Hi Marta, we have an integrator fitting out one moulding plant, where people still push boxes from the presses to the assembly stands on trolleys. They want a small driverless carrier that takes three loads side by side, parks alongside a stand and passes each load across by itself, to the left or the right. Loads are totes and cartons, 600 × 400 mm, stacked two high, up to 50 kg in each place and 150 kg in all. The stands exist already: their tracks are 948 mm above the floor and 535 mm apart, they take the loads 400 mm edge first, and each has an optical data link 700 mm up, on its track's centreline.

The floor is level, dry concrete with guidance magnets let in flush. There are also charging contacts in it: 48 V, 40 A, 80 mm between centres, standing 5 mm proud. We need 1.0 m/s on the road, 0.3 m/s in transfer, and a full eight-hour shift at 400 W mean. The parking bays allow 2.15 m length and 1.0 m width, and the doors 1.4 m height without load, all counted over everything that sticks out. Keep it under 650 kg empty, which is what their hoist takes. People walk in the same aisles, so it has to get through ISO 3691-4 on site.

They have one fitter per shift. He must be able to change the battery alone, and take out one of the three transfer places without dismantling its neighbours. We expect about 25 vehicles a year. The build cost should stay near €28,000, so I don't want money sunk in tooling. How you make it and who supplies it is up to you.

## Design

**What the loads ask of the vehicle**

I reckon with 550 kg empty and 700 kg loaded. I estimate the empty centre of mass at 805 mm behind the front face and 407 mm high, to be checked on scales. The cases that size things are driving off loaded, steering at a standstill, an emergency stop, and all three loads leaving over one side together.

**Decisions**

1. **Loads lie crosswise, three in a row.** The 535 mm pitch and the 600 mm load length give a body 1,700 × 800 mm. Safety edges add 48 mm at each side.

2. **Two belts per lane, not rollers.** A tote's 528 mm base needs three rollers under it at all times, so a pitch of 176 mm at most. That makes five driven rollers and ten bearings a lane. Two 30 mm belts on 60 mm pulleys need six bearings and one driven shaft. Friction of 0.3 under 50 kg is 147 N; at 31 mm radius, to the belt's middle, that is 4.6 Nm, against the gearmotor's 7.5 Nm. Its 80 mm case would stand 8 mm above the belts if it sat on the pulley's axis. So it hangs inside the lane and drives the shaft by a 1:1 toothed belt. The worm holds the belts when stopped.

3. **Three wheels: one steered and driven, two fixed.** Two driven wheels at mid-length would save the steering drive, but they need castors at both ends and would stand where the battery has to roll out. Three wheels also always touch the floor. With all three loads at the belts' ends, 362 mm out, they lie 352, 205 and 58 mm outside the line from drive wheel to rear wheel: 50 × 615 = 31,000 kg·mm. The vehicle resists with 550 × 125 = 69,000.

4. **Traction inside the wheel.** Rolling resistance (2 %) and 0.5 m/s² ask 137 + 350 = 487 N, or 61 Nm at the 250 mm wheel. The 750 W motor gives 2.4 × 35 × 0.9 = 76 Nm; I rate the drive at 65 Nm. The 3 Nm brake makes 105 Nm at the wheel, below the gearbox's 150 Nm, and slows 700 kg at 1.2 m/s². With 0.1 s to act, the stop from 1 m/s takes 0.52 m.

5. **The wheel stands under the steering axis.** Loaded, it carries 402 kg, 3.9 kN, against a rating of 900 kg. Scrubbing at a standstill takes about 0.6 × 3,940 N × 0.02 m = 47 Nm; the steering drive is rated 80 Nm. At its 160 Nm peak the module 2 teeth carry 160 / 0.12 = 1,330 N on a 20 mm face, about 98 MPa, a third of C45's yield. A four-point slewing ring carries the S235 swivel. Steering is ±90°, with limit switches at 91° and stops at 95°.

6. **The swivel's leg is 15.9 mm plate.** In a full stop, with the loaded centre of mass about 0.6 m up, the wheel takes 700 × 1.2 × 0.6 / 1.1 = 460 N more, 4.4 kN in all. This acts 56 mm from the leg's middle: 246 Nm. A sideways scrub of 1 kN adds 268 Nm at the cable notch, where 103 mm of width is left. That is 118 MPa without counting the two gussets, half of S235's yield; fatigue at the welds is still to be worked out.

7. **Welded tube frame.** At 25 a year, sawn tube and a welding fixture beat anything that needs dies. The sills are 50.8 × 38.1 mm with a 6.35 mm wall, thick enough to tap. The upper tubes are 38.1 mm square with a 3.2 mm wall and take rivet nuts. A rear wheel sees up to 235 kg while loads leave over its side; its bearer tube then works at about 64 MPa, against a yield of 235.

8. **Lanes are cassettes.** Each is built on the bench between two aluminium cheeks. Two dowels place it in holes that are drilled through one jig on the welded frame, so weld distortion doesn't reach the pitch. Four screws from above hold it down.

9. **Lead battery, on rollers.** Eight hours at 400 W is 3.2 kWh. Four 12 V, 100 Ah blocks hold 4.8 kWh and weigh 128 kg. Lithium would be lighter, but the mass limit allows lead and the cost aim favours it. The tray leaves to the left, and a spring catch stops it after 250 mm so that it can't run out.

10. **One safety scanner, five safety edges.** A second scanner for the flanks would cost far more than rubber edges. The price is speed: the safety relay allows 1.0 m/s up to 2° of steering, 0.6 up to 5°, and falls to 0.12 beyond 45°. Backward it allows 0.15 m/s: the edge trips after 8 mm and the stop takes 15 + 9 mm more, 32 mm in all, and I allow 35; the rear stop buttons lie 41 mm behind the edge's nose.

11. **Power that dies on command.** A stop button, an edge, the key or the brake's hand release takes the torque off, cuts the brake's current and opens two contactors in series. The controls have their own 24 V converter ahead of these, so position is kept.

**How the pieces are made**

- Frame tubes: sawn, drilled in jigs, welded (the top rails are drilled after that), powder coated.
- Heavy plates: plasma cut. Seats and bores that must be true are machined after welding.
- Covers, housings, red band: DC01 sheet, laser cut and folded, 1.9 and 3.0 mm.
- Guides and belt beds: stainless 304, because loads and belts rub there.
- Cheeks, tie bars, pulleys: aluminium 6061, sawn, milled or turned.
- Gears and shafts: C45, turned; the gears are hobbed.
- Bumper rails: sawn from an aluminium extrusion.
- Magnet ruler: a board of Hall sensors, potted in an aluminium pan 30 mm above the floor.
- Bought: motors, gearboxes, bearings, wheels, belts, batteries, scanner, edges, sensors, amplifiers, safety relay, charging collector.

**Where the cables run**

- Most controls sit on one aluminium plate on rubber mounts over the battery.
- A tray under the deck takes the upper harness; clamp blocks hold the lower one.
- Four torsion cables hang down through the slewing ring's centre and twist over 400 mm.

**Putting it together, and getting back in**

1. Weld the drive plate to its bearers and mill its seat; weld the frame, drill it for forks and lanes, coat it, set the rivet nuts.
2. Lift in the rear forks and the steering unit from below, and bolt them from above.
3. Fit skids, magnet ruler, charging shoes and scanner.
4. Slide in the wired plate; hang the cable tray and optical links.
5. Screw on band and console; lower in the three lanes.
6. Fit end walls, deck covers, housings and guides.
7. Fit the bumpers, roll in the battery, hang the covers.

For the battery, the left cover and one locking bar come off. For a lane, the deck covers beside it come up first; the neighbouring lanes stay.

**Against the brief**

- Length 2.15 m: met, 1,910 mm from scanner foot to rear edge.
- Width 1.0 m: met, 896 mm over the edges.
- Height 1.4 m: met, 1,230 mm over the aerials.
- Under 650 kg: 550 kg estimated, to be weighed.
- 50 kg a place, 150 kg in all: met on drive torque, 61 of 76 Nm, and wheel ratings, 450 of 900 kg in front during a full stop and 235 of 500 kg behind; to be proved in a loaded run. Two totes high, 688 mm, a stack with its mass at mid-height tips at 131 / 344 × 9.81 = 3.7 m/s², against 1.2 in a stop.
- 1.0 m/s: met on the straight, where 3,000 rpm through 35:1 gives 1.12; missed in turns and backward, as in decision 10. To ask the buyer before release: do the routes bear these speeds, or is it worth paying for scanners on two opposite corners, which would allow more?
- Transfer at 0.3 m/s: met at rated speed, 95 rpm gives 0.31; to be timed with 50 kg on a low battery, and if it falls short, the motor pulley must be larger.
- Eight hours: met on rated capacity, with 67 % used; blocks aged to 80 % leave 3.8 kWh for the 3.2, less what the eight-hour rate costs, which is to be worked out from the maker's curve and tested on aged blocks.
- Stands: met in position, belts at 948 mm, pitch 535 mm, links at 700 mm on both sides, loads 400 mm edge first; the hand-over across the gap is to be tested.
- Charging contacts: met, a 48 V, 40 A collector with shoes 80 mm apart that reach down to 2.4 mm, below the contacts' 5 mm.
- Floor magnets: reading range to be tested.
- ISO 3691-4: missed until the lanes have stops at their ends, then to be tested on site.
- One fitter: the battery rolls out to the left, onto a table that the site must provide, and a lane comes out singly; the push and the lift are to be tried.
- €28,000: not costed; the parts list has to be priced before release. A frame of sawn tube, lead blocks, one scanner and one traction drive serve it. Tooling stays at drill jigs and a welding fixture.

Weak spots, all still open:
- The flanks and the rear have only contact protection. How hard the edges press on a person is to be measured for ISO 3691-4; if it is too hard, the vehicle needs lower speeds or the corner scanners.
- No stop stands at the lanes' ends; friction and the worms hold the loads. A knock, or a transfer with no stand alongside, could drop 50 kg on someone, so each lane needs a stop at both ends that sinks only while the stand's link answers; six actuators add to the cost. Still to be worked out are where the stops fit beside the shafts, what push they must hold, how the safety relay checks that they are up, and their wiring, as all 32 ports of the IO module are taken. The model that follows doesn't have these stops yet and can't be released without them.
- Tipping margin in a hard stop at full lock with uneven loads is an estimated 1.3, to be tested. The 0.12 m/s limit keeps it from going over: that speed can lift the centre of mass by 0.12² / (2 × 9.81) m = 0.7 mm, and from 0.6 m up and about 0.1 m inside the tipping line it would have to rise 0.1² / (2 × 0.6) m = 8 mm.
- The lifting eyes are 520 mm up, above the empty centre of mass but not the loaded one, so the vehicle is hoisted empty, which a label at the eyes has yet to say.

design.py (build123d, millimetres) builds the pieces and their assembly, and ends with product, the parts list, where each made piece names the folder of its shop programs. Its other words: bodies: what moves as one, the first standing still; joins: how the copies of a body hold; joints: a tree, each at 0 in the pose drawn; stops: copies that meet at the end of a range; couples: gears, screws, belts and cables; rolls: how it runs on the floor; cables: drawn only; order: each copy with the way it comes from, and how far; show: about six seconds of the product at work; along: threaded on before the wire is fixed; carries: the load of its use; yearly: how many are made in a year; spec: the ratings, loads, sizes and flows of such a product; drives: what moves each axis; tools: tool points with their payload. Part 1 of 5:

FILE: design.py
"""Driverless tote carrier: a steered drive wheel, two fixed wheels and three belt lanes across the deck.

x runs across the vehicle, y from the scanner end to the console end, z up from the floor.
"""

import math
from contextlib import contextmanager

from build123d import *


# ---------------------------------------------------------------- stock
T_THIN, T_COVER, T_BAND, T_BRACKET, T_LUG, T_PLATE, T_HEAVY = 1.52, 1.9, 3.04, 4.76, 6.35, 12.7, 15.88
T_WINDOW = 3
TUBE, TUBE_WALL, TUBE_R, SILL_H, SILL_WALL, SILL_R = 38.1, 3.175, 6.35, 50.8, 6.35, 9.525
PITCH = {3: 0.5, 4: 0.7, 5: 0.8, 6: 1, 8: 1.25, 10: 1.5, 16: 2}
CLEAR = {3: 3.4, 4: 4.5, 5: 5.5, 6: 6.6, 8: 9, 10: 11}
SLIP, PRESS, PILOT = 0.03, 0.01, 0.05  # off or on the shaft: sliding seat, bearing seat, spigot
LEAD_IN = 0.5
SEAM = 0.5
BUTTON_HOLE = 22.5  # IEC 60947-5-1
CLINCH_HOLE, RIVET_NUT = 8.7, {5: (7, 12), 6: (9, 14)}  # thread: hole, length
M8_HEAD = (13, 8)
DOWEL, LANE_DOWEL, SMALL_DOWEL, DOWEL_PLAY = (8, 20), (6, 20), (4, 16), 0.03  # ISO 2338; the part that slides on is reamed so much larger
WIDE_WASHER = {5: (5.3, 15, 2), 6: (6.4, 17, 3)}  # DIN 7349
END_WASHER = {4: (4.3, 20, 1.5), 5: (5.3, 25, 1.5)}
PAD, CLAMP_HOLE = 1, 6.6  # depth of a seat that is milled after welding; holes that hold the piece for it

# ---------------------------------------------------------------- body
WIDTH, LENGTH, HEIGHT = 800, 1700, 1020
HALF, MIDDLE = WIDTH / 2, LENGTH / 2
GROUND_GAP, COVER_Z0, COVER_Z1, DECK_Z = 35, 88, 758, 812
HOUSING_H = HEIGHT - DECK_Z
WRAP, COVER_SEAM, COVER_LIP = 65, 1.5, 18
FRONT_DEPTH, REAR_DEPTH = 65, 25
SIDE_SCREWS = [(162, 702), (162, 195), (LENGTH - 180, 596), (LENGTH - 180, 195)]  # y, z
FRONT_SCREWS = [(347, 705), (290, 152)]  # x each side, z
REAR_SCREWS = [(347, 705), (347, 228)]
WINDOW_L, WINDOW_H, WINDOW_Z, WINDOW_LAP = 225, 45, 700, 8
STRIP_L, STRIP_H, STRIP_X = 200, 46, 290  # dark windows in the front band
SONAR_X, SONAR_Z = 206, 254
LAMP_Z, FRONT_LAMP_X, REAR_LAMP_X, LAMP_W, LAMP_H, LAMP_SCREWS = 885, 338, 355, 38, 76, 44
FRONT_STOP_X, REAR_STOP_X = 338, 295
FIX_X, FIX_Z = 235, 960  # each housing's two upper screws
RATING_L, RATING_H, RATING_Z = 150, 60, 872
SCANNER_W, SCANNER_D, SCANNER_Z0, SCANNER_Z1, SCANNER_HEAD = 155, 133, 48, 272, 92
BUMPER_OUT = {"Side": 48, "Front": 80, "Rear": 80}
AERIAL_X, AERIAL_H, AERIAL_BASE = 162, 210, 22
CONSOLE_W, CONSOLE_DEPTH, CONSOLE_KNEE, CONSOLE_TILT = 600, 70, 735, 23
CONTROLS = {"Start button": (238, 110), "Key switch": (220, 46), "Halt button": (78, 108), "Reset button": (58, 50)}  # x, down the slope
ISOLATOR_AT, TERMINAL_AT, TERMINAL_L, TERMINAL_H = (165, 70), (-135, 88), 240, 130

# ---------------------------------------------------------------- frame
INSET = T_COVER + T_LUG
FRAME_X = HALF - INSET
RAIL_X, SPAN = FRAME_X - TUBE / 2, 2 * (FRAME_X - TUBE)
END_Y = (INSET + TUBE / 2, LENGTH - INSET - TUBE / 2)
SILL_Z, SILL_TOP = GROUND_GAP + SILL_H / 2, GROUND_GAP + SILL_H
RAIL_TOP = DECK_Z - T_BAND
RAIL_Z, RAIL_UNDER = RAIL_TOP - TUBE / 2, RAIL_TOP - TUBE
BASE_RAIL_L, TOP_RAIL_L, FRAME_POST_L = LENGTH - 2 * INSET, LENGTH - 2 * (INSET + T_BAND + SEAM), RAIL_UNDER - SILL_TOP
SENSOR_D = 18  # M18 x 1
HEAD_WAY = 12  # lets an M6 head through a tube's near wall
LUG_W, LUG_END, LUG_ROOT = 31.75, 16, 14
LUG_CRANK, LUG_ARM = T_LUG + TUBE_R, 13  # a side lug's arm lies so far behind the side cover, and is so wide
BAND_H, BAND_TOP, BAND_CORNER = DECK_Z - COVER_Z1 - 1, 38, 94
BAND_X = FRAME_X + T_BAND
HANGER_W, HANGER_L, LINK_SCREWS = 50.8, 130, 34
AERIAL_IN, AERIAL_STUD = 13, (8, 14)  # from the rear face; thread, length
HOUSING_SCREW_X, WALL_FOOT, WALL_SCREW, CORNER_SCREW_Y, CONSOLE_SCREW_X = 200, 50, 33, 1615, 220
WALL_WINDOW, WALL_WINDOW_X, UPSTAND = (104, 56, 10), (REAR_STOP_X + REAR_LAMP_X) / 2, (560, 36)
CONSOLE_Y = LENGTH - CONSOLE_DEPTH
CONSOLE_BEAM_Y = CONSOLE_Y - T_COVER - TUBE / 2
SCANNER_Y, SCANNER_FOOT, SCANNER_SCREWS, SCANNER_PLUG_Z = INSET - SEAM, (50, 32), [(x, z) for x in (-55, 55) for z in (130, 245)], 205
SKID_X, SKID_D, SKID_H = 320, 38, 20
RAIL_SHORT, SCANNER_BAY = 10, 80  # every bumper rail ends short of the body's corner; the front ones leave the scanner so much each side
BUMPER_L = {"Side": LENGTH - 2 * RAIL_SHORT, "Front": HALF - RAIL_SHORT - SCANNER_BAY, "Rear": WIDTH - 2 * RAIL_SHORT}
BUMPER_SCREWS = {"Side": (-780, -390, 0, 390, 780), "Front": (-70, 70), "Rear": (-330, -110, 110, 330)}
BUMPER_CORNERS, CORNER_L = {"Side": (), "Front": (1,), "Rear": (-1, 1)}, RAIL_SHORT + BUMPER_OUT["Side"]  # the ends that have a corner; the others are capped
FRONT_BUMPER_X = SCANNER_BAY + BUMPER_L["Front"] / 2
EDGE_LEAD, LEAD_HOLE, EDGE_CAP = {"Side": 720, "Front": 0, "Rear": 186}, 12, 4  # where each edge's lead leaves, from its middle; the hole passes an M8 plug
HOOK_Z, HOOK_HOLE, HOOK_H, HOOK_NIB, HOOK_PLAY, HOOK_FOOT = 650, 16, 7, 5, 15, (4, 80)  # a side cover comes out by the play, then lifts over the nibs
EYE_Z, EYE, EYE_HOLE = 520, (70, 70), 30  # for towing, and for a lifting bar through each pair, above the centre of mass

# ---------------------------------------------------------------- lanes
LANE_PITCH, BELT_TOP, BELT_W, BELT_T, BELT_Y = 535, 948, 30, 2, 116
LANE_Y = [FRONT_DEPTH + 270 + k * LANE_PITCH for k in range(3)]
DIVIDE_Y = [y + LANE_PITCH / 2 for y in LANE_Y[:2]]
PULLEY_D, PULLEY_W, PULLEY_X, CROWN = 60, 34, 362, 0.3
PULLEY_Z = BELT_TOP - BELT_T - PULLEY_D / 2
CHEEK_L, CHEEK_H, CHEEK_IN = 780, 127, 135
CHEEK_Y, CHEEK_TOP = CHEEK_IN + T_PLATE / 2, DECK_Z + CHEEK_H
GUIDE_W, GUIDE_TOP, GUIDE_L, GUIDE_TAPER, GUIDE_TIP = 100, 1018, 792, 93, 12
APRON_SCREW_Z, APRON_TOP, APRON_R = (834, 866), 876, 12.5
GUARD_D, GUARD_X, GUARD_Z, GUARD_SEAT = 7.938, 383, 882, 6
# Inside a lane
SHAFT_D, KEY_W, KEY_L, KEY_DEPTH, KEY_REACH = 20, 6, 22, 3.5, 12.8  # DIN 6885
B6003, B6204 = (17, 35, 10), (20, 47, 14)
RING_SPLIT = {B6003: (22.8, 23.4), B6204: (28.6, 29.2)}
BEARING_RELIEF, POCKET, TAKE_UP, SLOT_W, AXLE_D, SHIM = 28, B6003[2] + 0.4, 7, 17.2, 22.225, 1.5
TIE, TIE_X, TIE_SCREW_Y, BED_SCREW_Y = 25.4, (-240, 0, 240), 30, 108
TIE_TOP = BELT_TOP - BELT_T - T_BRACKET
BED_L, BED_W, LANE_COVER_W = 672, 35, 196
DECK_SCREW_X, POST_X, POST_D, POST_OFFSET = 330, 325, 15.875, 14
DECK_TOP = CHEEK_TOP + T_COVER
CELL_X, CELL_Y, CELL_EYE, CELL_SCREWS = 200, 38, 19, 20  # both cells see a centred tote; from the far one the belts ramp down over the last 64
GAP_EYE_X = 357  # a gap cell looks out through each lead-in of a front guide, slantwise over the lane's end, and sees a tote as far out as 434
FOOT_W, FOOT_L, FOOT_H, FOOT_SCREW, FOOT_HOLE, FOOT_FIX_H = 30, 38, 50, 24, 10, 38  # the feet only hold a lane down; its two dowels place it
LANE_SOCKET, DECK_HOLE = 6.4, 6.6  # the dowels' holes in the top rails keep neighbouring lanes within 1.2; a deck cover's holes take 1.6
TIE_DOWEL, SHAFT_BAR, PULLEY_IN = 8, 25.4, BELT_Y - PULLEY_W / 2
TIMING_D, TIMING_CENTRES, GEARMOTOR_DROP, GEARMOTOR_SCREWS = 37, 190, 54, 56  # HTD 5M, 24 teeth, 500 long
TIMING_HUB, TIMING_FLANGE = 20, 10  # the pulley's two ends, from the middle of its teeth
TIMING_Y, GEARMOTOR_Y = TIMING_HUB - PULLEY_IN, -2 * TIE_SCREW_Y
GEARMOTOR_X, GEARMOTOR_Z = -PULLEY_X + math.sqrt(TIMING_CENTRES**2 - GEARMOTOR_DROP**2), PULLEY_Z - GEARMOTOR_DROP
KEY_Y = (-BELT_Y, TIMING_Y - 4, BELT_Y)
TOTE_L, TOTE_W, TOTE_H, TOTE_NEST = 600, 400, 350, 12  # a quarter of the 1200 x 800 pallet

# ---------------------------------------------------------------- steering and traction
STEER_Y, STEER_LIMIT, STEER_STOP = 350, 91, 95
WHEEL_D, WHEEL_W, HUB_D, HUB_BORE, HUB_WEB, HUB_PILOT, HUB_PCD = 250, 80, 200, 180, (-32, -20), 40, 62
AXLE_Z = WHEEL_D / 2
LEG_X, LEG_R, LEG_TOP_W, LEG_BORE, LEG_PCD, LEG_NOTCH = 48, 78, 170, 104, 128, (64, 44)
GUSSET_Y, GUSSET_W, GUSSET_H = 52, 32, 80
MOTOR_X, MOTOR_PCD, BRAKE_X, ENCODER_X = 68, 90, 178, 212
BRAKE_D, RELEASE_SWITCH, RELEASE_Y, RELEASE_X = 76, (20, 16, 26), 46, 197  # the switch under the brake's lever: size, from the wheel's axis, along it
SWIVEL_Z, SWIVEL_D, SWIVEL_BORE, CABLE_BORE = 300, 224, 70, 60
MODULE, GEAR_TEETH, PINION_TEETH, BACKLASH, GEAR_W = 2, 120, 24, 0.1, 20
GEAR_BOSS, GEAR_FOOT, SPIGOT, SWIVEL_SEAT = 4, 2, 4, 148
GEAR_Z = SWIVEL_Z + T_HEAVY - PAD + GEAR_FOOT
MESH = MODULE * (GEAR_TEETH + PINION_TEETH) / 2
SLEW_BORE, SLEW_MID, SLEW_D, SLEW_H, SLEW_STEP, RECESS, INNER_PCD, OUTER_PCD = 100, 150, 200, 25, 2, 2, 120, 180
SLEW_Z = GEAR_Z + GEAR_W + GEAR_BOSS
STEER_PLATE_Z = SLEW_Z + SLEW_H + SLEW_STEP - RECESS
DRIVE_PLATE_Z = STEER_PLATE_Z + T_PLATE
DRIVE_PLATE_TOP = DRIVE_PLATE_Z - PAD + T_HEAVY
BEARER_Z = DRIVE_PLATE_TOP + TUBE / 2
STEER_PLATE, STEER_PLATE_Y, DRIVE_PLATE_W, DRIVE_OPENING = (340, 400), 30, 420, (264, 350)
UNIT_BOLTS = [(x, y) for x in (-150, 150) for y in (-150, -70, 130, 210)]
UNIT_DOWELS, DRIVE_PAD, DRIVE_CLAMPS = [(x, -110) for x in (-150, 150)], (360, 420, 25), [(x, y) for x in (-195, 195) for y in (-150, 200)]
DOWEL_SLOT = (4, DOWEL[0] + 0.1)  # between centres, wide: the first dowel places the drive unit, the second only clocks it
NOSE_D, NOSE_PCD, RESOLVER_D, RESOLVER_PCD, RESOLVER_ANGLE = 44, 74, 36, 62, 126
PINION_W, PINION_HUB, PINION_BORE, PINION_KEY, PINION_KEY_REACH = 22, (32, 14), 16, 5, 10.3
PICKUP_W, PICKUP_HUB, PICKUP_BORE, PICKUP_FLAT = 10, (28, 12), 10, 4
SHOULDER, END_GAP, END_THREAD = 2, 0.3, 14  # each pinion is drawn against its shaft's shoulder by a screw in the shaft's end
STOP_R, STOP_SLEEVE, LIMIT_GAP, LIMIT_L = 109, (8.4, 16, 20), 1, 60
STOP_ANGLE = STEER_STOP + math.degrees(2 * math.asin(M8_HEAD[0] / 2 / STOP_R))  # head meets head
LIMIT_ANGLE = STEER_LIMIT + math.degrees(M8_HEAD[0] / 2 / STOP_R)
SHROUD, SHROUD_Z, SHROUD_LIP, SHROUD_SCREWS = (131, 177), SWIVEL_Z + 5, (20, 110), [(142, y) for y in (-40, 40)]

# ---------------------------------------------------------------- rear wheels
WHEELBASE, TRACK, REAR_D, REAR_W, REAR_CORE = 1100, 630, 200, 45, 170
REAR_Y, REAR_Z = STEER_Y + WHEELBASE, REAR_D / 2
FORK_GAP, FORK_Z, FORK_TOP, FORK_LEG, FORK_BOLTS = 3, 210, (90, 150), (130, 32), [(x, y) for x in (-19, 19) for y in (-55, 55)]
FORK_IN, FORK_DOWELS = REAR_W / 2 + FORK_GAP, [(0, -32), (0, 32)]
SPACER_D, AXLE_HEAD, AXLE_FLATS, AXLE_THREAD = 26, 6, 22, 28
AXLE_PLATE, AXLE_PLATE_Z, WHEEL_BEARER_L = (770, 170), FORK_Z + T_PLATE, END_Y[1] - DIVIDE_Y[1] - TUBE

# ---------------------------------------------------------------- supply and controls
BATTERY, BATTERY_POLES = (330, 173, 215), (125, 40)
BATTERY_AT = (BATTERY[0] / 2, BATTERY[1] / 2)
TRAY, ROLLER_Y, ROLLER_L, ROLLER_H, ROLLER_SCREW_X, FLARE = (680, 366, 150), 168.5, 676, 28, 270, (50, 12)
TRAY_Z = SILL_TOP + ROLLER_H
RIM_W, STRAP_W, STRAP_SCREW_Y = 38, 40, 206
FOAM, FOAM_GAP, LINER_Z = (300, 40, 12), 8, 85  # the pads take up 2 of a block's size either way
LOCK_L, LOCK_SCREW_Y, LOCK_SCREW_X, LOCK_SCREW_H = 300, 110, 368, 36
HANDLE_SPAN, HANDLE_OUT, HANDLE_D, HANDLE_H = 160, 55, 12, 125
WING_L, WING_Y, CATCH_Y, CATCH_DRAW, CATCH_PIN, CATCH_GAP = 60, 250, 236, 250, 8, 3  # the rim's wing meets the catch when the tray is drawn so far
KEEPER_GAP = 10  # over the tray's front rim: 3.7 over the straps' screws
MOUNT_X, MOUNT_H, MOUNT_STUD, PANEL, POLE_FUSE_H = 280, 20, 18, (660, 600), 16
PANEL_Y, PANEL_Z = LANE_Y[1], BEARER_Z + TUBE / 2 + MOUNT_H + T_LUG
EAR, TAP_FUSE, TAP_STUD = 12, (12, 30), (5, 8)  # the fuse on a contactor's middle terminal: across, high; its thread, length
# length, width, height, sockets, cooling fins
UNITS = {"Traction amplifier": (150, 100, 50, 10, 6), "Steering amplifier": (130, 80, 40, 9, 4), "Brake resistor": (140, 60, 30, 1, 3),
         "Battery socket": (56, 70, 34, 4, 0), "Main fuse": (70, 36, 40, 3, 0), "Charge fuse": (56, 36, 40, 2, 0), "Branch fuses": (112, 36, 40, 8, 0),
         "Contactor": (70, 44, 70, 5, 0), "Precharge relay": (70, 44, 40, 3, 0), "Busbar block": (100, 36, 36, 6, 0),
         "Converter": (160, 100, 50, 2, 6), "Computer": (200, 130, 60, 10, 8), "Radio": (80, 56, 28, 3, 0), "Gyroscope": (50, 50, 30, 1, 0), "Horn": (50, 50, 36, 1, 0)}
UNIT_AT = {"Traction amplifier": [(-165, -230)], "Steering amplifier": [(5, -240)], "Brake resistor": [(175, -250)],
           "Battery socket": [(-285, -135)], "Main fuse": [(-270, -70)], "Charge fuse": [(-175, -46)], "Branch fuses": [(60, -46)],
           "Contactor": [(-90, -150), (10, -150), (-188, -150)], "Precharge relay": [(-68, -46)], "Busbar block": [(-145, -96), (-5, -96)],
           "Converter": [(200, -140)], "Computer": [(-200, 55)], "Radio": [(-255, 190)], "Gyroscope": [(-165, 200)], "Horn": [(270, 210)]}
# width along the rail, x, sockets in each of two rows
RAIL_UNITS = {"Safety relay": (135, 8, 14), "IO module": (150, 151.5, 16), "Fuse terminals": (72, 263.5, 4)}
DIN_X, DIN_Y, DIN_L, DIN_H, RAIL_UNIT_H = 118, 50, 400, 7.5, 70  # EN 60715 top-hat rail, 35 x 7.5
LANE_BOARD, LANE_BOARD_AT, BOARD_T, BOARD_INSET = (100, 90), [(-55, 195), (55, 195), (165, 195)], 1.6, 5
STANDOFFS = {"Standoff": 10, "Long standoff": 14}
RULER_BOARD, RULER_TRAY, RULER_Z, RULER_SCREW_X = (400, 40), (440, 60, 24), 30, 180
RULER_Y, RULER_PLUG = DIVIDE_Y[1] + TUBE / 2, (180, 6)
CHARGER_SCREW_X, CHARGER_TOP, SHOE_STROKE = 85, 62, 24
DUCT_W, DUCT_H, DUCT_LIP, DUCT_DROPS, DUCT_WINDOW = 190, 36, 22, (800, 1000), (166, 130, 15)
DUCT_Y = (COVER_LIP + 1, CONSOLE_BEAM_Y + TUBE / 2 - 2)
DUCT_SCREW_X, DUCT_SLOT = DUCT_W / 2 + 12, (14, 7.5)
TOP_CROSS_Y = (END_Y[0], *DIVIDE_Y, CONSOLE_BEAM_Y)
# place across the block: cable diameter
ENTRY_BORES, ENTRY, ENTRY_WINDOW, ENTRY_SCREW_X = {0: 9, -11: 5, 11: 5, 22: 5}, (116, 36, 17), (80, 22), 50  # the window passes the amplifier's plugs
CLAMPS = {"Swivel clamp": {0: 9, -10: 5, 10: 5, 17: 5}, "Sensor clamp": {7 * k: 4.5 for k in range(-2, 3)}, "Charger clamp": {-12: 8, 12: 8, 0: 4.5}}
CLAMP, CLAMP_AXIS, CLAMP_SCREWS = (60, 16, 28), 20, [(x, 0) for x in (-24, 24)]
SWIVEL_CLAMP_X, SENSOR_CLAMP_X, SENSOR_CLAMP_Y, RULER_CLAMP, EDGE_CLAMP_X = 85, 178, (130, 420), (RULER_PLUG[0], 282), EDGE_LEAD["Rear"]

UP, DOWN, FRONT, BACK, LEFT, RIGHT = (0, 0, 1), (0, 0, -1), (0, -1, 0), (0, 1, 0), (-1, 0, 0), (1, 0, 0)
SIDES = (-1, 1)
ON = (Align.CENTER, Align.CENTER, Align.MIN)


# ================================================================ features
def facing(point, way, across=None):
    """A place whose z axis points that way."""
    return Plane(point, x_dir=across, z_dir=way).location


def upright(point, inward):
    """A place for a panel: its z axis points into the vehicle, its y axis up."""
    return facing(point, inward, Vector(UP).cross(Vector(inward)))


def polar(r, angle):
    return r * math.cos(math.radians(angle)), r * math.sin(math.radians(angle))


def ring_of(pcd, count, start=0):
    return [polar(pcd / 2, start + 360 * k / count) for k in range(count)]


def corners(length, width):
    return [(i * length / 2, j * width / 2) for i in SIDES for j in SIDES]


def around(centre, points):
    return [(centre[0] + x, centre[1] + y) for x, y in points]


def lifted(points, z):
    return [(x, y, z) for x, y in points]


def outline(points, plane=Plane.XY):
    with BuildSketch(plane) as sketch:
        with BuildLine():
            Polyline(*points, close=True)
        make_face()
    return sketch.sketch


def bent(points, t, plane, r=None):
    """Section of a folded strip. The points are the corners of one face; the metal lies to their left."""
    r, near = r or t, [Vector(*p) for p in points]
    ways = [(b - a).normalized() for a, b in zip(near, near[1:])]
    left = [Vector(-w.Y, w.X) for w in ways]
    mitres = [left[0], *[(a + b) / (1 + a.dot(b)) for a, b in zip(left, left[1:])], left[-1]]
    far = [p + m * t for p, m in zip(near, mitres)]
    with BuildSketch(plane) as sketch:
        with BuildLine():
            Polyline(*near, *far[::-1], close=True)
        make_face()
        for k in range(1, len(near) - 1):
            outer, inner = (near[k], far[k]) if ways[k - 1].cross(ways[k]).Z > 0 else (far[k], near[k])
            fillet(sketch.vertices().sort_by_distance(inner)[0], r)
            fillet(sketch.vertices().sort_by_distance(outer)[0], r + t)
    return sketch.sketch


def flange(a, b, depth, t, wings=(0, 0), r=None):
    """Folds a flange up from the edge a to b of a sheet that lies left of it. Wings carry the leg on past the bend, to close a corner."""
    r, a, b = r or t, Vector(*a), Vector(*b)
    along = (b - a).normalized()
    out = along.cross(Vector(UP))
    extrude(bent([(-1, 0), (r + t, 0), (r + t, depth)], t, Plane(a, x_dir=out, z_dir=-along), r), (b - a).length, dir=along)
    if any(wings):
        leg = [(r, r + t), (r + t, r + t), (r + t, depth), (r, depth)]
        extrude(outline(leg, Plane(a - along * wings[0], x_dir=out, z_dir=-along)), (b - a).length + sum(wings), dir=along)


def tray(length, width, depth, t):
    """A sheet with four flanges that meet corner to corner."""
    x, y = length / 2 - 2 * t, width / 2 - 2 * t
    rim = [(-x, -y), (x, -y), (x, y), (-x, y)]
    extrude(outline(rim), t, dir=UP)
    for a, b in zip(rim, rim[1:] + rim[:1]):
        flange(a, b, depth, t, wings=(t - 0.2, t - 0.2))


def slab(length, width, z0, z1, at=((0, 0),), r=0, mode=Mode.ADD):
    with BuildSketch(Plane.XY.offset(z0)) as sketch:
        with Locations(*at):
            RectangleRounded(length, width, r) if r else Rectangle(length, width)
    extrude(sketch.sketch, z1 - z0, mode=mode)


def disc(d, z0, z1, at=((0, 0),), mode=Mode.ADD):
    with Locations(*lifted(at, z0)):
        Cylinder(d / 2, z1 - z0, align=ON, mode=mode)


def hexagon(flats, z0, z1, mode=Mode.ADD):
    with BuildSketch(Plane.XY.offset(z0)) as sketch:
        RegularPolygon(flats / 2, 6, major_radius=False)
    extrude(sketch.sketch, z1 - z0, mode=mode)


def drill(points, way, d, depth, blind=False):
    """Holes that open that way; a blind one ends in the drill's point."""
    tip = [(0, -depth - 0.3 * d * blind)]
    cutter = outline([(0, 0), (d / 2, 0), (d / 2, -depth), *tip], Plane.XZ)
    with Locations(*[facing(p, way) for p in points]):
        add(Solid.revolve(cutter.face(), 360, Axis.Z), mode=Mode.SUBTRACT)


def tap(points, way, d, depth):
    """Blind threads, drilled three pitches deeper."""
    drill(points, way, d - PITCH[d], depth + 3 * PITCH[d], blind=True)
    drill(points, way, d, depth)


def sink(centre, z, d, depth, way=UP):
    """A seat with a lead-in, sunk from the face at z that looks that way."""
    cutter = outline([(0, 0), (d / 2 + LEAD_IN, 0), (d / 2, -LEAD_IN), (d / 2, -depth), (0, -depth)], Plane.XZ)
    with Locations(facing((*centre, z), way, RIGHT)):
        add(Solid.revolve(cutter.face(), 360, Axis.Z), mode=Mode.SUBTRACT)


def tube(length, height=TUBE, wall=TUBE_WALL, r=TUBE_R):
    """Hollow section along x, about the origin."""
    with BuildSketch(Plane.YZ) as sketch:
        RectangleRounded(TUBE, height, r)
        RectangleRounded(TUBE - 2 * wall, height - 2 * wall, r - wall, mode=Mode.SUBTRACT)
    extrude(sketch.sketch, length / 2, both=True)


def wall_holes(xs, way, d, height=TUBE, wall=TUBE_WALL, aside=0):
    """Holes through one wall of a tube."""
    drill([(x, way[1] * TUBE / 2 + aside * abs(way[2]), way[2] * height / 2) for x in xs], way, d, wall)


def lead_holes(xs):
    """Through both upright walls of a sill, for the lead of a safety edge."""
    for way in (FRONT, BACK):
        wall_holes(xs, way, LEAD_HOLE, SILL_H, SILL_WALL)


def gear_outline(teeth):
    """Involute spur teeth, 20 degrees, with a tooth on +x."""
    pitch, alpha = MODULE * teeth / 2, math.radians(20)
    base, root, tip = pitch * math.cos(alpha), pitch - 1.25 * MODULE, pitch + MODULE
    involute = lambda a: math.tan(a) - a
    half = lambda r: math.degrees((math.pi * MODULE / 2 - BACKLASH) / (2 * pitch) + involute(alpha) - involute(math.acos(min(base / r, 1))))
    foot, step = max(base, root + 0.3 * MODULE), 360 / teeth
    heel = half(foot) + math.degrees(0.2 * MODULE / root)
    edges = []
    for a in (k * step for k in range(teeth)):
        for s in SIDES:
            edges += [Edge.make_line(polar(root, a + s * heel), polar(foot, a + s * half(foot))), Edge.make_three_point_arc(*[polar(r, a + s * half(r)) for r in (foot, pitch, tip)])]
        edges += [Edge.make_three_point_arc(*[polar(tip, a + s * half(tip)) for s in (-1, 0, 1)]), Edge.make_line(polar(root, a + heel), polar(root, a + step - heel))]
    return Face(Wire.combine(edges)[0])


def turn(profile):
    revolve(outline(profile, Plane.XZ), Axis.Z)


def bush_profile(bore, outside, length, c=0.3):
    a, b = bore / 2, outside / 2
    return [(a + c, 0), (b - c, 0), (b, c), (b, length - c), (b - c, length), (a + c, length), (a, length - c), (a, c)]


# ================================================================ frame: welded tube
def make_base_rail():
    with BuildPart() as rail:
        tube(BASE_RAIL_L, SILL_H, SILL_WALL, SILL_R)
        wall_holes(BUMPER_SCREWS["Side"], FRONT, 6, SILL_H, SILL_WALL)
        wall_holes((-LOCK_SCREW_Y, LOCK_SCREW_Y), UP, 6, SILL_H, SILL_WALL, aside=RAIL_X - LOCK_SCREW_X)
        lead_holes([s * EDGE_LEAD["Side"] for s in SIDES])
    return rail.part


def make_front_sill():
    with BuildPart() as sill:
        tube(SPAN, SILL_H, SILL_WALL, SILL_R)
        wall_holes([s * FRONT_BUMPER_X + x for s in SIDES for x in BUMPER_SCREWS["Front"]], FRONT, 6, SILL_H, SILL_WALL)
        wall_holes([s * SCANNER_FOOT[0] for s in SIDES], UP, 6, SILL_H, SILL_WALL, aside=SCANNER_FOOT[1] - END_Y[0])
        wall_holes([s * SKID_X for s in SIDES], DOWN, 6, SILL_H, SILL_WALL)
        lead_holes([s * FRONT_BUMPER_X for s in SIDES])
    return sill.part


def make_rear_sill():
    with BuildPart() as sill:
        tube(SPAN, SILL_H, SILL_WALL, SILL_R)
        wall_holes(BUMPER_SCREWS["Rear"], BACK, 6, SILL_H, SILL_WALL)
        wall_holes([s * CHARGER_SCREW_X for s in SIDES], FRONT, 6, SILL_H, SILL_WALL)
        lead_holes([EDGE_LEAD["Rear"]])
    return sill.part


def make_base_cross():
    with BuildPart() as cross:
        tube(SPAN, SILL_H, SILL_WALL, SILL_R)
    return cross.part


def make_ruler_cross():
    with BuildPart() as cross:
        tube(SPAN, SILL_H, SILL_WALL, SILL_R)
        wall_holes([s * RULER_SCREW_X for s in SIDES], BACK, 6, SILL_H, SILL_WALL)
    return cross.part


def make_battery_bearer():
    with BuildPart() as bearer:
        tube(SPAN, SILL_H, SILL_WALL, SILL_R)
        wall_holes([s * ROLLER_SCREW_X for s in SIDES], UP, 6, SILL_H, SILL_WALL)
    return bearer.part


def make_post():
    with BuildPart() as post:
        tube(FRAME_POST_L)
        wall_holes([HOOK_Z - (SILL_TOP + RAIL_UNDER) / 2], FRONT, HOOK_HOLE)  # vent, and socket for a cover's hook
    return post.part


def make_lifting_eye():
    """The origin is on the post's face."""
    with BuildPart() as eye:
        with BuildSketch():
            Rectangle(*EYE, align=(Align.MIN, Align.CENTER))
            fillet(vertices().group_by(Axis.X)[-1], EYE_HOLE)
        extrude(amount=T_LUG / 2, both=True)
        drill([(EYE[0] - EYE[1] / 2, 0, T_LUG / 2)], UP, EYE_HOLE, T_LUG)
    return eye.part


def make_bearer():
    with BuildPart() as bearer:
        tube(SPAN)
        wall_holes([s * MOUNT_X for s in SIDES], UP, RIVET_NUT[6][0])
    return bearer.part


def make_wheel_bearer():
    with BuildPart() as bearer:
        tube(WHEEL_BEARER_L)
        wall_holes([0], BACK, CLEAR[5])  # vent
    return bearer.part


LANE_SCREW_Y = [y + s * (CHEEK_IN + T_PLATE + FOOT_SCREW) for y in LANE_Y for s in SIDES]
LANE_DOWEL_Y = [y - CHEEK_Y for y in LANE_Y]
WALL_Y = (FRONT_DEPTH - T_BAND, LENGTH - REAR_DEPTH + T_BAND)
WALL_SCREW_Y = (WALL_Y[0] + WALL_SCREW, WALL_Y[1] - WALL_SCREW)
TOP_NUT_Y = (*WALL_SCREW_Y, *DIVIDE_Y, CORNER_SCREW_Y, *LANE_SCREW_Y)


def make_top_rail():
    """Both rails are drilled through one jig on the welded frame, so that the lanes and end walls don't take on its error."""
    with BuildPart() as rail:
        tube(TOP_RAIL_L)
        wall_holes([y - MIDDLE for y in TOP_NUT_Y], UP, RIVET_NUT[6][0])
        wall_holes([y - MIDDLE for y in LANE_DOWEL_Y], UP, LANE_SOCKET)
    return rail.part


def make_top_cross():
    with BuildPart() as cross:
        tube(SPAN)
        wall_holes([s * DUCT_SCREW_X for s in SIDES], DOWN, RIVET_NUT[5][0])
    return cross.part


def make_front_beam():
    with BuildPart() as beam:
        add(make_top_cross())
        for way, d in ((UP, CLEAR[6]), (DOWN, HEAD_WAY)):
            wall_holes([s * HOUSING_SCREW_X for s in SIDES], way, d)
        wall_holes([s * STRIP_X for s in SIDES], FRONT, SENSOR_D + 1)
        wall_holes([s * STRIP_X for s in SIDES], BACK, SENSOR_D)
    return beam.part


def make_console_beam():
    with BuildPart() as beam:
        add(make_top_cross())
        wall_holes([s * CONSOLE_SCREW_X for s in SIDES], BACK, RIVET_NUT[6][0])
    return beam.part


DRIVE_PLATE_L = DIVIDE_Y[0] - END_Y[0] + TUBE


def drive_plate_blank():
    """The origin lies on the steering axis."""
    with BuildPart() as plate:
        slab(DRIVE_PLATE_W, DRIVE_PLATE_L, 0, T_HEAVY, [(0, (DIVIDE_Y[0] + END_Y[0]) / 2 - STEER_Y)], r=10)
        slab(*DRIVE_OPENING, 0, T_HEAVY, [(0, STEER_PLATE_Y)], r=20, mode=Mode.SUBTRACT)
        for points, d in ((UNIT_BOLTS, CLEAR[10]), (UNIT_DOWELS[:1], DOWEL[0] + DOWEL_PLAY), (DRIVE_CLAMPS, CLAMP_HOLE)):
            drill(lifted(points, T_HEAVY), UP, d, T_HEAVY)
        tap(lifted([p for s in SIDES for y in SENSOR_CLAMP_Y for p in around((s * SENSOR_CLAMP_X, y - STEER_Y), CLAMP_SCREWS)], T_HEAVY), UP, 4, 8.5)
    return plate.part


def make_drive_plate():
    with BuildPart() as plate:
        add(drive_plate_blank())
        slab(*DRIVE_PAD[:2], 0, PAD, [(0, STEER_PLATE_Y)], r=DRIVE_PAD[2], mode=Mode.SUBTRACT)  # flat seat of the steering plate
        with BuildSketch():
            with Locations(UNIT_DOWELS[1]):
                SlotCenterToCenter(*DOWEL_SLOT)
        extrude(amount=T_HEAVY, mode=Mode.SUBTRACT)
    return plate.part


def make_axle_plate():
    with BuildPart() as plate:
        slab(*AXLE_PLATE, 0, T_PLATE, r=10)
        for points, d in ((FORK_BOLTS, CLEAR[10]), (FORK_DOWELS, DOWEL[0] + DOWEL_PLAY)):
            drill([(s * TRACK / 2 + x, y, T_PLATE) for s in SIDES for x, y in points], UP, d, T_PLATE)
        tap(lifted([p for k in (-1, 0, 1) for p in around((k * EDGE_CLAMP_X, 0), CLAMP_SCREWS)], 0), DOWN, 4, 8.5)
    return plate.part


LUG_REACH = {"Side lug": SIDE_SCREWS[0][0] - INSET - TUBE, "Rear side lug": LENGTH - SIDE_SCREWS[2][0] - INSET - TUBE,
             "Long lug": HALF - LUG_ROOT - FRONT_SCREWS[1][0], "Short lug": HALF - LUG_ROOT - FRONT_SCREWS[0][0]}


def lug(reach):
    """A flat bar from a corner post to a cover screw at the origin."""
    with BuildPart() as bar:
        slab(reach + LUG_END, LUG_W, 0, T_LUG, [((reach - LUG_END) / 2, 0)])
        drill([(0, 0, T_LUG)], UP, 6, T_LUG)
    return bar.part


def lug_blank(reach):
    """Its arm stands on a corner post's inner face, so that an end cover's return passes the bare post with 6 to spare; its pad steps out to the side cover's screw at the origin."""
    back = LUG_CRANK + LUG_ARM
    with BuildPart() as bar:
        extrude(outline([(-LUG_END, 0), (LUG_END, 0), (LUG_END + LUG_CRANK, LUG_CRANK), (reach, LUG_CRANK), (reach, back), (-LUG_END, back)]), T_PLATE / 2, both=True)
    return bar.part


def cranked_lug(reach):
    with BuildPart() as bar:
        add(lug_blank(reach))
        tap([(0, 0, 0)], FRONT, 6, 12)
    return bar.part


def make_side_lug():
    return cranked_lug(LUG_REACH["Side lug"])


def make_rear_side_lug():
    return cranked_lug(LUG_REACH["Rear side lug"])


def make_long_lug():
    return lug(LUG_REACH["Long lug"])


def make_short_lug():
    return lug(LUG_REACH["Short lug"])


def make_link_hanger():
    with BuildPart() as hanger:
        slab(HANGER_W, HANGER_L, 0, T_BAND, [(0, HANGER_L / 2 - 30)], r=3)
        drill([(s * LINK_SCREWS / 2, 0, T_BAND) for s in SIDES], UP, CLEAR[4], T_BAND)
    return hanger.part


def make_scanner_bracket():
    foot, top = INSET + TUBE - SCANNER_Y, SCANNER_Z1 - 4 - SILL_TOP
    with BuildPart() as bracket:
        extrude(bent([(0, top), (0, 0), (foot, 0)], T_BRACKET, Plane.YZ), SCANNER_W / 2 - 2, both=True)
        drill([(x, 0, z - SILL_TOP) for x, z in SCANNER_SCREWS], FRONT, CLEAR[6], T_BRACKET)
        drill([(0, 0, SCANNER_PLUG_Z - SILL_TOP)], FRONT, 26, T_BRACKET)
        drill([(s * SCANNER_FOOT[0], SCANNER_FOOT[1] - SCANNER_Y, 0) for s in SIDES], DOWN, CLEAR[6], T_BRACKET)
    return bracket.part


SKID_SEAT, SKID_WASHER = 8, 1.6
SKID = [(6.5, 0), (SKID_D / 2 - 4, 0), (SKID_D / 2, 4), (SKID_D / 2, SKID_H - LEAD_IN), (SKID_D / 2 - LEAD_IN, SKID_H), (CLEAR[6] / 2, SKID_H),
        (CLEAR[6] / 2, SKID_H - SKID_SEAT), (6.5, SKID_H - SKID_SEAT)]


def make_skid():
    with BuildPart() as skid:
        turn(SKID)
    return skid.part


# ================================================================ covers, band, housings and bumpers
LIP_AT_POST = INSET - 1


def end_cover(top):
    """The face with its two returns round the corners; the origin is on the floor, under the face."""
    x = HALF - 2 * T_COVER
    extrude(outline([(-x, COVER_Z0), (x, COVER_Z0), (x, top), (-x, top)]), T_COVER, dir=UP)
    flange((x, COVER_Z0), (x, top), WRAP, T_COVER, wings=(0, COVER_Z1 - top))
    flange((-x, top), (-x, COVER_Z0), WRAP, T_COVER, wings=(COVER_Z1 - top, 0))


def make_front_cover():
    x, top = HALF - 2 * T_COVER, COVER_Z1 - 2 * T_COVER
    with BuildPart() as cover:
        end_cover(top)
        flange((x, top), (-x, top), COVER_LIP, T_COVER)
        slab(2 * (TUBE + INSET + 2), 10, LIP_AT_POST, COVER_LIP, [(s * (HALF - T_COVER - TUBE - INSET - 2.5), COVER_Z1) for s in SIDES], mode=Mode.SUBTRACT)
        slab(SCANNER_W + 4, 2 * (SCANNER_Z1 + 2 - COVER_Z0), 0, T_COVER, [(0, COVER_Z0)], r=3, mode=Mode.SUBTRACT)
        drill([(s * x, z, 0) for s in SIDES for x, z in FRONT_SCREWS], DOWN, 8.5, T_COVER)
        drill([(s * SONAR_X, SONAR_Z, 0) for s in SIDES], DOWN, 30.5, T_COVER)
    return cover.part


CONSOLE_RUN = CONSOLE_DEPTH - T_COVER - SEAM
CONSOLE_DROP = CONSOLE_RUN / math.tan(math.radians(CONSOLE_TILT))
CONSOLE_RISE = DECK_Z - SEAM - CONSOLE_KNEE


def make_rear_cover():
    with BuildPart() as cover:
        end_cover(COVER_Z1)
        slab(CONSOLE_W + 2 * SEAM, 2 * (COVER_Z1 - CONSOLE_KNEE + CONSOLE_DROP), 0, T_COVER, [(0, COVER_Z1)], r=1, mode=Mode.SUBTRACT)
        drill([(s * x, z, 0) for s in SIDES for x, z in REAR_SCREWS], DOWN, 8.5, T_COVER)
    return cover.part


def make_left_cover():
    """x runs from the front face to the rear."""
    x0, x1, y0, y1 = WRAP + COVER_SEAM, LENGTH - WRAP - COVER_SEAM, COVER_Z0 + 2 * T_COVER, COVER_Z1 - 2 * T_COVER
    with BuildPart() as cover:
        extrude(outline([(x0, y0), (x1, y0), (x1, y1), (x0, y1)]), T_COVER, dir=UP)
        flange((x0, y0), (x1, y0), COVER_LIP, T_COVER)
        flange((x1, y1), (x0, y1), COVER_LIP, T_COVER)
        slab(TUBE + 12, 10, LIP_AT_POST, COVER_LIP, [(y, z) for y in DIVIDE_Y for z in (COVER_Z0, COVER_Z1)], mode=Mode.SUBTRACT)
        slab(WINDOW_L, WINDOW_H, 0, T_COVER, [(y, WINDOW_Z) for y in LANE_Y], r=2, mode=Mode.SUBTRACT)
        drill(lifted(SIDE_SCREWS, 0), DOWN, 8.5, T_COVER)
    return cover.part


def make_right_cover():
    with BuildPart() as cover:
        add(make_left_cover())
        mirror(about=Plane.YZ, mode=Mode.REPLACE)
    return cover.part


def make_cover_hook():
    """Hangs a side cover in a post while its screws are out; the origin is on the cover, level with the middle of the post's hole"""
    low, catch = 1.2 - HOOK_HOLE / 2, T_LUG + TUBE_WALL + HOOK_PLAY
    (foot, long), high = HOOK_FOOT, low + HOOK_H
    with BuildPart() as hook:
        extrude(outline([(0, -long / 2), (foot, -long / 2), (foot, low), (catch, low), (catch, low - HOOK_NIB), (catch + 4, low - HOOK_NIB), (catch + 9, low + 2),
                         (catch + 6, high), (foot, high), (foot, long / 2), (0, long / 2)]), T_BAND / 2, both=True)
    return hook.part


def make_side_window():
    with BuildPart() as window:
        slab(WINDOW_L + 2 * WINDOW_LAP, WINDOW_H + 2 * WINDOW_LAP, 0, T_WINDOW, r=3)
    return window.part


def make_front_window():
    with BuildPart() as window:
        slab(STRIP_L, STRIP_H, 0, T_WINDOW, r=2)
    return window.part


def make_front_band():
    """Drawn upside down: z points down from the top face, y back from the front face."""
    with BuildPart() as band:
        extrude(bent([(0, BAND_H), (0, 0), (BAND_TOP, 0)], T_BAND, Plane.YZ), BAND_X, both=True)
        slab(2 * (BAND_TOP + SEAM), 2 * (BAND_TOP - 2 * T_BAND - 1), 0, T_BAND, [(s * BAND_X, BAND_TOP) for s in SIDES], mode=Mode.SUBTRACT)
        drill([(s * HOUSING_SCREW_X, TUBE / 2 + T_BAND, 0) for s in SIDES], DOWN, 8.5, T_BAND)
        drill([(s * STRIP_X, 0, DECK_Z - RAIL_Z) for s in SIDES], FRONT, 16, T_BAND)
    return band.part


def make_left_band():
    """Drawn upside down: x runs from the front face to the rear, y in from the band's face."""
    x0, x1, y = INSET + T_BAND + 1 + SEAM, LENGTH - INSET + T_BAND - BAND_CORNER - SEAM, 2 * T_BAND
    with BuildPart() as band:
        extrude(outline([(x0, y), (x1, y), (x1, BAND_TOP), (x0, BAND_TOP)]), T_BAND, dir=UP)
        flange((x0, y), (x1, y), BAND_H, T_BAND, wings=(T_BAND + 1, 0))
        drill([(x, TUBE / 2 + T_BAND, 0) for x in (WALL_SCREW_Y[0], *DIVIDE_Y)], DOWN, 7.5, T_BAND)
        drill([(x, TUBE / 2 + T_BAND, 0) for x in LANE_SCREW_Y + LANE_DOWEL_Y], DOWN, FOOT_HOLE, T_BAND)
    return band.part


def make_right_band():
    with BuildPart() as band:
        add(make_left_band())
        mirror(about=Plane.YZ, mode=Mode.REPLACE)
    return band.part


def make_band_corner():
    """Drawn upside down, the outer corner at the origin; it fits either side."""
    a, b, rail = 2 * T_BAND, BAND_CORNER, TUBE / 2 + T_BAND
    with BuildPart() as corner:
        extrude(outline([(a, a), (b, a), (b, BAND_TOP), (BAND_TOP, BAND_TOP), (BAND_TOP, b), (a, b)]), T_BAND, dir=UP)
        flange((a, a), (b, a), BAND_H, T_BAND, wings=(T_BAND - 0.2, 0))
        flange((a, b), (a, a), BAND_H, T_BAND, wings=(0, T_BAND - 0.2))
        for along in (LENGTH - INSET + T_BAND - y for y in (CORNER_SCREW_Y, WALL_SCREW_Y[1])):
            drill([(along, rail, 0), (rail, along, 0)], DOWN, 7.5, T_BAND)
    return corner.part


HOUSING_Z = (DECK_Z + HEIGHT) / 2
FRONT_STOP_Y = WALL_Y[0] / 2
STAY_L = WALL_Y[0] - T_COVER


def lamp_holes(x):
    drill([(s * x, LAMP_Z - HOUSING_Z, 0) for s in SIDES], DOWN, 10.5, T_COVER)
    drill([(s * x, LAMP_Z - HOUSING_Z + k * LAMP_SCREWS / 2, 0) for s in SIDES for k in SIDES], DOWN, CLEAR[3], T_COVER)


def make_front_housing():
    with BuildPart() as housing:
        tray(WIDTH, HOUSING_H, WALL_Y[0], T_COVER)
        lamp_holes(FRONT_LAMP_X)
        drill([(s * FRONT_STOP_X, HOUSING_H / 2, FRONT_STOP_Y) for s in SIDES], BACK, BUTTON_HOLE, T_COVER)
        drill([(s * HOUSING_SCREW_X, -HOUSING_H / 2, END_Y[0]) for s in SIDES], FRONT, CLINCH_HOLE, T_COVER)
    return housing.part


def make_housing_stay():
    """Takes a push on the front housing to the end wall"""
    with BuildPart() as stay:
        Cylinder(POST_D / 2, STAY_L, align=ON)
        tap([(0, 0, STAY_L)], UP, 6, 13)
    return stay.part


def make_rear_housing():
    with BuildPart() as housing:
        tray(WIDTH, HOUSING_H, LENGTH - WALL_Y[1], T_COVER)
        lamp_holes(REAR_LAMP_X)
        drill([(s * REAR_STOP_X, LAMP_Z - HOUSING_Z, 0) for s in SIDES], DOWN, BUTTON_HOLE, T_COVER)
        drill([(s * FIX_X, FIX_Z - HOUSING_Z, 0) for s in SIDES], DOWN, CLEAR[6], T_COVER)
        drill([(s * AERIAL_X, HOUSING_H / 2, AERIAL_IN) for s in SIDES], BACK, AERIAL_STUD[0] + 0.5, T_COVER)
    return housing.part


def make_rating_plate():
    with BuildPart() as plate:
        slab(RATING_L, RATING_H, 0, T_THIN, r=3)
    return plate.part


def make_end_wall():
    """Closes a housing toward the lanes; the origin is on the deck, z points to the lanes."""
    foot, low = CHEEK_L / 2 - 4, 2 * T_BAND
    with BuildPart() as wall:
        extrude(outline([(-foot, low), (foot, low), (foot, low + 3), (HALF, low + 3), (HALF, HOUSING_H), (-HALF, HOUSING_H), (-HALF, low + 3), (-foot, low + 3)]), T_BAND, dir=UP)
        flange((-foot, low), (foot, low), WALL_FOOT, T_BAND)
        slab(*WALL_WINDOW[:2], 0, T_BAND, [(s * WALL_WINDOW_X, LAMP_Z - DECK_Z) for s in SIDES], r=WALL_WINDOW[2], mode=Mode.SUBTRACT)  # cable ways
        drill([(s * FIX_X, FIX_Z - DECK_Z, 0) for s in SIDES], DOWN, 7.5, T_BAND)
        drill([(s * RAIL_X, 0, WALL_SCREW) for s in SIDES], FRONT, 7.5, T_BAND)
    return wall.part


SLOPE = Plane((0, 0, 0), x_dir=LEFT, z_dir=(0, *polar(1, CONSOLE_TILT)))  # y points up the console's face
TERMINAL_SCREWS = corners(TERMINAL_L - 12, TERMINAL_H - 12)


def on_slope(x, down, out=0):
    return SLOPE.location * Pos(-x, -down, out)


def make_console():
    """The origin is at the knee between the back wall and the sloping face."""
    face = [(CONSOLE_RUN, -CONSOLE_DROP - 20), (CONSOLE_RUN, -CONSOLE_DROP), (0, 0), (0, CONSOLE_RISE)]
    with BuildPart() as console:
        extrude(bent(face, T_COVER, Plane.YZ), CONSOLE_W / 2, both=True)
        drill([(s * CONSOLE_SCREW_X, 0, RAIL_Z - CONSOLE_KNEE) for s in SIDES], BACK, CLEAR[6], T_COVER)
        drill([on_slope(*p).position for p in (*CONTROLS.values(), ISOLATOR_AT)], SLOPE.z_dir, BUTTON_HOLE, T_COVER)
        drill([(on_slope(*TERMINAL_AT) * Pos(*p)).position for p in TERMINAL_SCREWS], SLOPE.z_dir, CLEAR[3], T_COVER)
        with BuildSketch(Plane(on_slope(*TERMINAL_AT))):
            RectangleRounded(TERMINAL_L - 26, TERMINAL_H - 26, 3)
        extrude(amount=-T_COVER, mode=Mode.SUBTRACT)
    return console.part


def make_console_cheek():
    toe = 6
    with BuildPart() as cheek:
        extrude(outline([(0, CONSOLE_RISE), (0, 0), (CONSOLE_RUN - toe * CONSOLE_RUN / CONSOLE_DROP, toe - CONSOLE_DROP), (CONSOLE_RUN, toe - CONSOLE_DROP), (CONSOLE_RUN, CONSOLE_RISE)]), T_COVER, dir=UP)
        fillet(cheek.edges().filter_by(Axis.Z).sort_by_distance((0, 0, 0))[0], 4)
    return cheek.part


RAIL_H, RAIL_DEPTH, RAIL_BACK, RAIL_WALL, RAIL_MOUTH, RUBBER_WALL = 36, 12, 3, 2, 18, 4
CHAMBER, CHAMBER_TUBE, CHAMBER_IN = 8, 14, 8  # the switching chamber: its bore, its outside, and its axis behind the nose

def bumper_rail_section():
    """Aluminium C profile; x points out from the frame."""
    with BuildSketch() as section:
        Rectangle(RAIL_DEPTH, RAIL_H, align=(Align.MIN, Align.CENTER))
        with Locations((RAIL_BACK, 0)):
            Rectangle(RAIL_DEPTH - RAIL_BACK - RAIL_WALL, RAIL_H - 2 * RAIL_WALL, align=(Align.MIN, Align.CENTER), mode=Mode.SUBTRACT)
            Rectangle(RAIL_DEPTH, RAIL_MOUTH, align=(Align.MIN, Align.CENTER), mode=Mode.SUBTRACT)
        fillet(section.vertices(), 0.5)
    return section.sketch


def d_section(back, nose, r):
    with BuildSketch() as section:
        with Locations((nose - r, 0)):
            Circle(r)
            Rectangle(nose - r - back, 2 * r, align=(Align.MAX, Align.CENTER))
    return section.sketch


def bumper_section(side, hollow=True):
    """The safety edge: a rubber D with two skirts, a switching chamber in its nose, and two barbed legs that clip into the rail. Not hollow: its end cap."""
    r, web, nose = SILL_H / 2, RAIL_DEPTH + 0.1, INSET + BUMPER_OUT[side]
    root, lip = RAIL_MOUTH / 2 - 0.5, RAIL_DEPTH - RAIL_WALL
    skin, room = d_section(1, nose, r), d_section(0, nose - RUBBER_WALL, r - RUBBER_WALL)
    with BuildSketch() as section:
        add(skin)
        with Locations((web, 0)):
            Rectangle(nose, 2 * (r - RUBBER_WALL), align=(Align.MAX, Align.CENTER), mode=Mode.SUBTRACT)
        if hollow:
            add(room, mode=Mode.SUBTRACT)
            with Locations((web, 0)):
                Rectangle(RUBBER_WALL, 2 * r, align=(Align.MIN, Align.CENTER))
            with Locations((nose - CHAMBER_IN, 0)):
                Circle(CHAMBER_TUBE / 2)
                Circle(CHAMBER / 2, mode=Mode.SUBTRACT)
            for s in SIDES:
                leg = [(web + 1, root - 2.5), (web + 1, root), (lip, root), (lip, root + 1.3), (lip - 3.2, root - 1), (lip - 3.2, root - 2.5)]
                Polygon(*[(x, s * y) for x, y in leg[::s]], align=None)
    return section.sketch


def bumper_rail(side):
    with BuildPart() as rail:
        extrude(bumper_rail_section(), BUMPER_L[side] / 2, both=True)
        drill([(0, 0, z) for z in BUMPER_SCREWS[side]], LEFT, CLEAR[6], RAIL_BACK)
        drill([(0, 0, EDGE_LEAD[side])], LEFT, LEAD_HOLE, RAIL_BACK)
    return rail.part


def bumper(side):
    low, high = (s * (BUMPER_L[side] / 2 - EDGE_CAP * (s not in BUMPER_CORNERS[side])) for s in SIDES)
    with BuildPart() as rubber:
        extrude(Plane.XY.offset(low) * bumper_section(side), high - low, dir=UP)
    return rubber.part


def bumper_cap(side):
    with BuildPart() as cap:
        extrude(bumper_section(side, hollow=False), EDGE_CAP / 2, both=True)
    return cap.part


def make_side_bumper_cap():
    return bumper_cap("Side")


def make_front_bumper_cap():
    return bumper_cap("Front")


def make_bumper_corner():
    """Hollow rubber, vulcanised to a front or rear edge where its rail ends. The switching chamber turns in it and runs back along the flank to the side edge"""
    r, nose, flank = SILL_H / 2, INSET + BUMPER_OUT["Front"], CORNER_L - CHAMBER_IN
    with BuildPart() as corner:
        extrude(d_section(1, nose, r), CORNER_L, dir=UP)
        fillet(corner.edges().group_by(Axis.Z)[-1].filter_by(lambda e: e.center().X > 2), 6)
        for back, start in ((RAIL_DEPTH + RUBBER_WALL, 0), (1 + RUBBER_WALL, RUBBER_WALL)):
            extrude(Plane.XY.offset(start) * d_section(back, nose - RUBBER_WALL, r - RUBBER_WALL), CORNER_L - RUBBER_WALL - start, dir=UP, mode=Mode.SUBTRACT)
        with BuildLine(Plane.XZ) as chamber:
            FilletPolyline((nose - CHAMBER_IN, 0), (nose - CHAMBER_IN, flank), (RUBBER_WALL, flank), radius=CHAMBER_IN)
        for d, mode in ((CHAMBER_TUBE, Mode.ADD), (CHAMBER, Mode.SUBTRACT)):
            with BuildSketch():
                with Locations((nose - CHAMBER_IN, 0)):
                    Circle(d / 2)
            sweep(path=chamber.line, mode=mode)
    return corner.part


def make_side_bumper_rail():
    return bumper_rail("Side")


def make_front_bumper_rail():
    return bumper_rail("Front")


def make_rear_bumper_rail():
    return bumper_rail("Rear")


def make_side_bumper():
    return bumper("Side")


def make_front_bumper():
    return bumper("Front")


def make_rear_bumper():
    return bumper("Rear")


# ================================================================ lanes and deck
AXIS_H, TIE_H, GUARD_H = PULLEY_Z - DECK_Z, TIE_TOP - TIE / 2 - DECK_Z, GUARD_Z - DECK_Z


def lane_cheek():
    """The inner face is on top; the drive end is at +x."""
    end = CHEEK_L / 2
    with BuildPart() as cheek:
        slab(CHEEK_L, CHEEK_H, 0, T_PLATE, [(0, CHEEK_H / 2)])
        sink((PULLEY_X, AXIS_H), T_PLATE, B6003[1], POCKET)  # H7 seat of a 6003 bearing
        drill([(PULLEY_X, AXIS_H, T_PLATE)], UP, BEARING_RELIEF, T_PLATE)
        with BuildSketch():
            with Locations((-PULLEY_X, AXIS_H)):
                SlotCenterToCenter(2 * TAKE_UP, SLOT_W)
        extrude(amount=T_PLATE, mode=Mode.SUBTRACT)
        drill([(x, TIE_H, T_PLATE) for x in TIE_X], UP, CLEAR[6], T_PLATE)
        drill([(x, TIE_H - TIE_DOWEL, T_PLATE) for x in TIE_X[::2]], UP, SMALL_DOWEL[0] + DOWEL_PLAY, T_PLATE)
        drill([(s * GUARD_X, GUARD_H, T_PLATE) for s in SIDES], UP, 8, GUARD_SEAT, blind=True)
        drill([(-end, AXIS_H, T_PLATE / 2)], LEFT, CLEAR[6], end - PULLEY_X)
        for s in SIDES:
            tap([(s * end, z - DECK_Z, T_PLATE / 2) for z in APRON_SCREW_Z], (s, 0, 0), 5, 10)
        drill([(s * RAIL_X, FOOT_FIX_H, T_PLATE) for s in SIDES], UP, 6, T_PLATE)
        tap([(s * DECK_SCREW_X, CHEEK_H, T_PLATE / 2) for s in SIDES], BACK, 5, 10)
    return cheek.part


def make_front_cheek():
    with BuildPart() as cheek:
        add(lane_cheek())
        drill([(s * RAIL_X, 0, T_PLATE / 2) for s in SIDES], FRONT, LANE_DOWEL[0], LANE_DOWEL[1] / 2 + 2, blind=True)  # for the dowels that place the lane
    return cheek.part


def make_rear_cheek():
    with BuildPart() as cheek:
        add(lane_cheek())
        mirror(about=Plane.YZ, mode=Mode.REPLACE)
    return cheek.part


def make_tie_bar():
    with BuildPart() as bar:
        Box(TIE, 2 * CHEEK_IN, TIE)
        for s in SIDES:
            tap([(0, s * CHEEK_IN, 0)], (0, s, 0), 6, 14)
            drill([(0, s * CHEEK_IN, -TIE_DOWEL)], (0, s, 0), SMALL_DOWEL[0], SMALL_DOWEL[1] / 2 + 2, blind=True)
        drill([(0, s * y, TIE / 2) for s in SIDES for y in (TIE_SCREW_Y, BED_SCREW_Y)], UP, 5, TIE)
    return bar.part


def make_lane_foot():
    """Holds a cheek down on the top rail; the origin is on the deck, against the cheek"""
    with BuildPart() as foot:
        extrude(bent([(0, FOOT_H), (0, 0), (FOOT_L, 0)], T_BAND, Plane.YZ), FOOT_W / 2, both=True)
        drill([(0, 0, FOOT_FIX_H)], FRONT, 7.5, T_BAND)
        drill([(0, FOOT_SCREW, 0)], DOWN, FOOT_HOLE, T_BAND)
    return foot.part


def shaft_profile(shoulder, end, d, fit):
    """A bar with a bearing seat at each end."""
    seat, r = (B6003[0] + fit) / 2, d / 2
    half = [(r, shoulder - LEAD_IN), (r - LEAD_IN, shoulder), (seat, shoulder), (seat, end - LEAD_IN), (seat - LEAD_IN, end), (0, end)]
    return [(x, -z) for x, z in half[::-1]] + half


# The pulleys stop on the collar in the middle of the drive shaft; at the front the toothed pulley lies between.
SHAFT_ENDS, COLLAR = shaft_profile(CHEEK_IN, CHEEK_IN + B6003[2], SHAFT_D - SLIP, PRESS), (TIMING_Y + TIMING_FLANGE, PULLEY_IN)
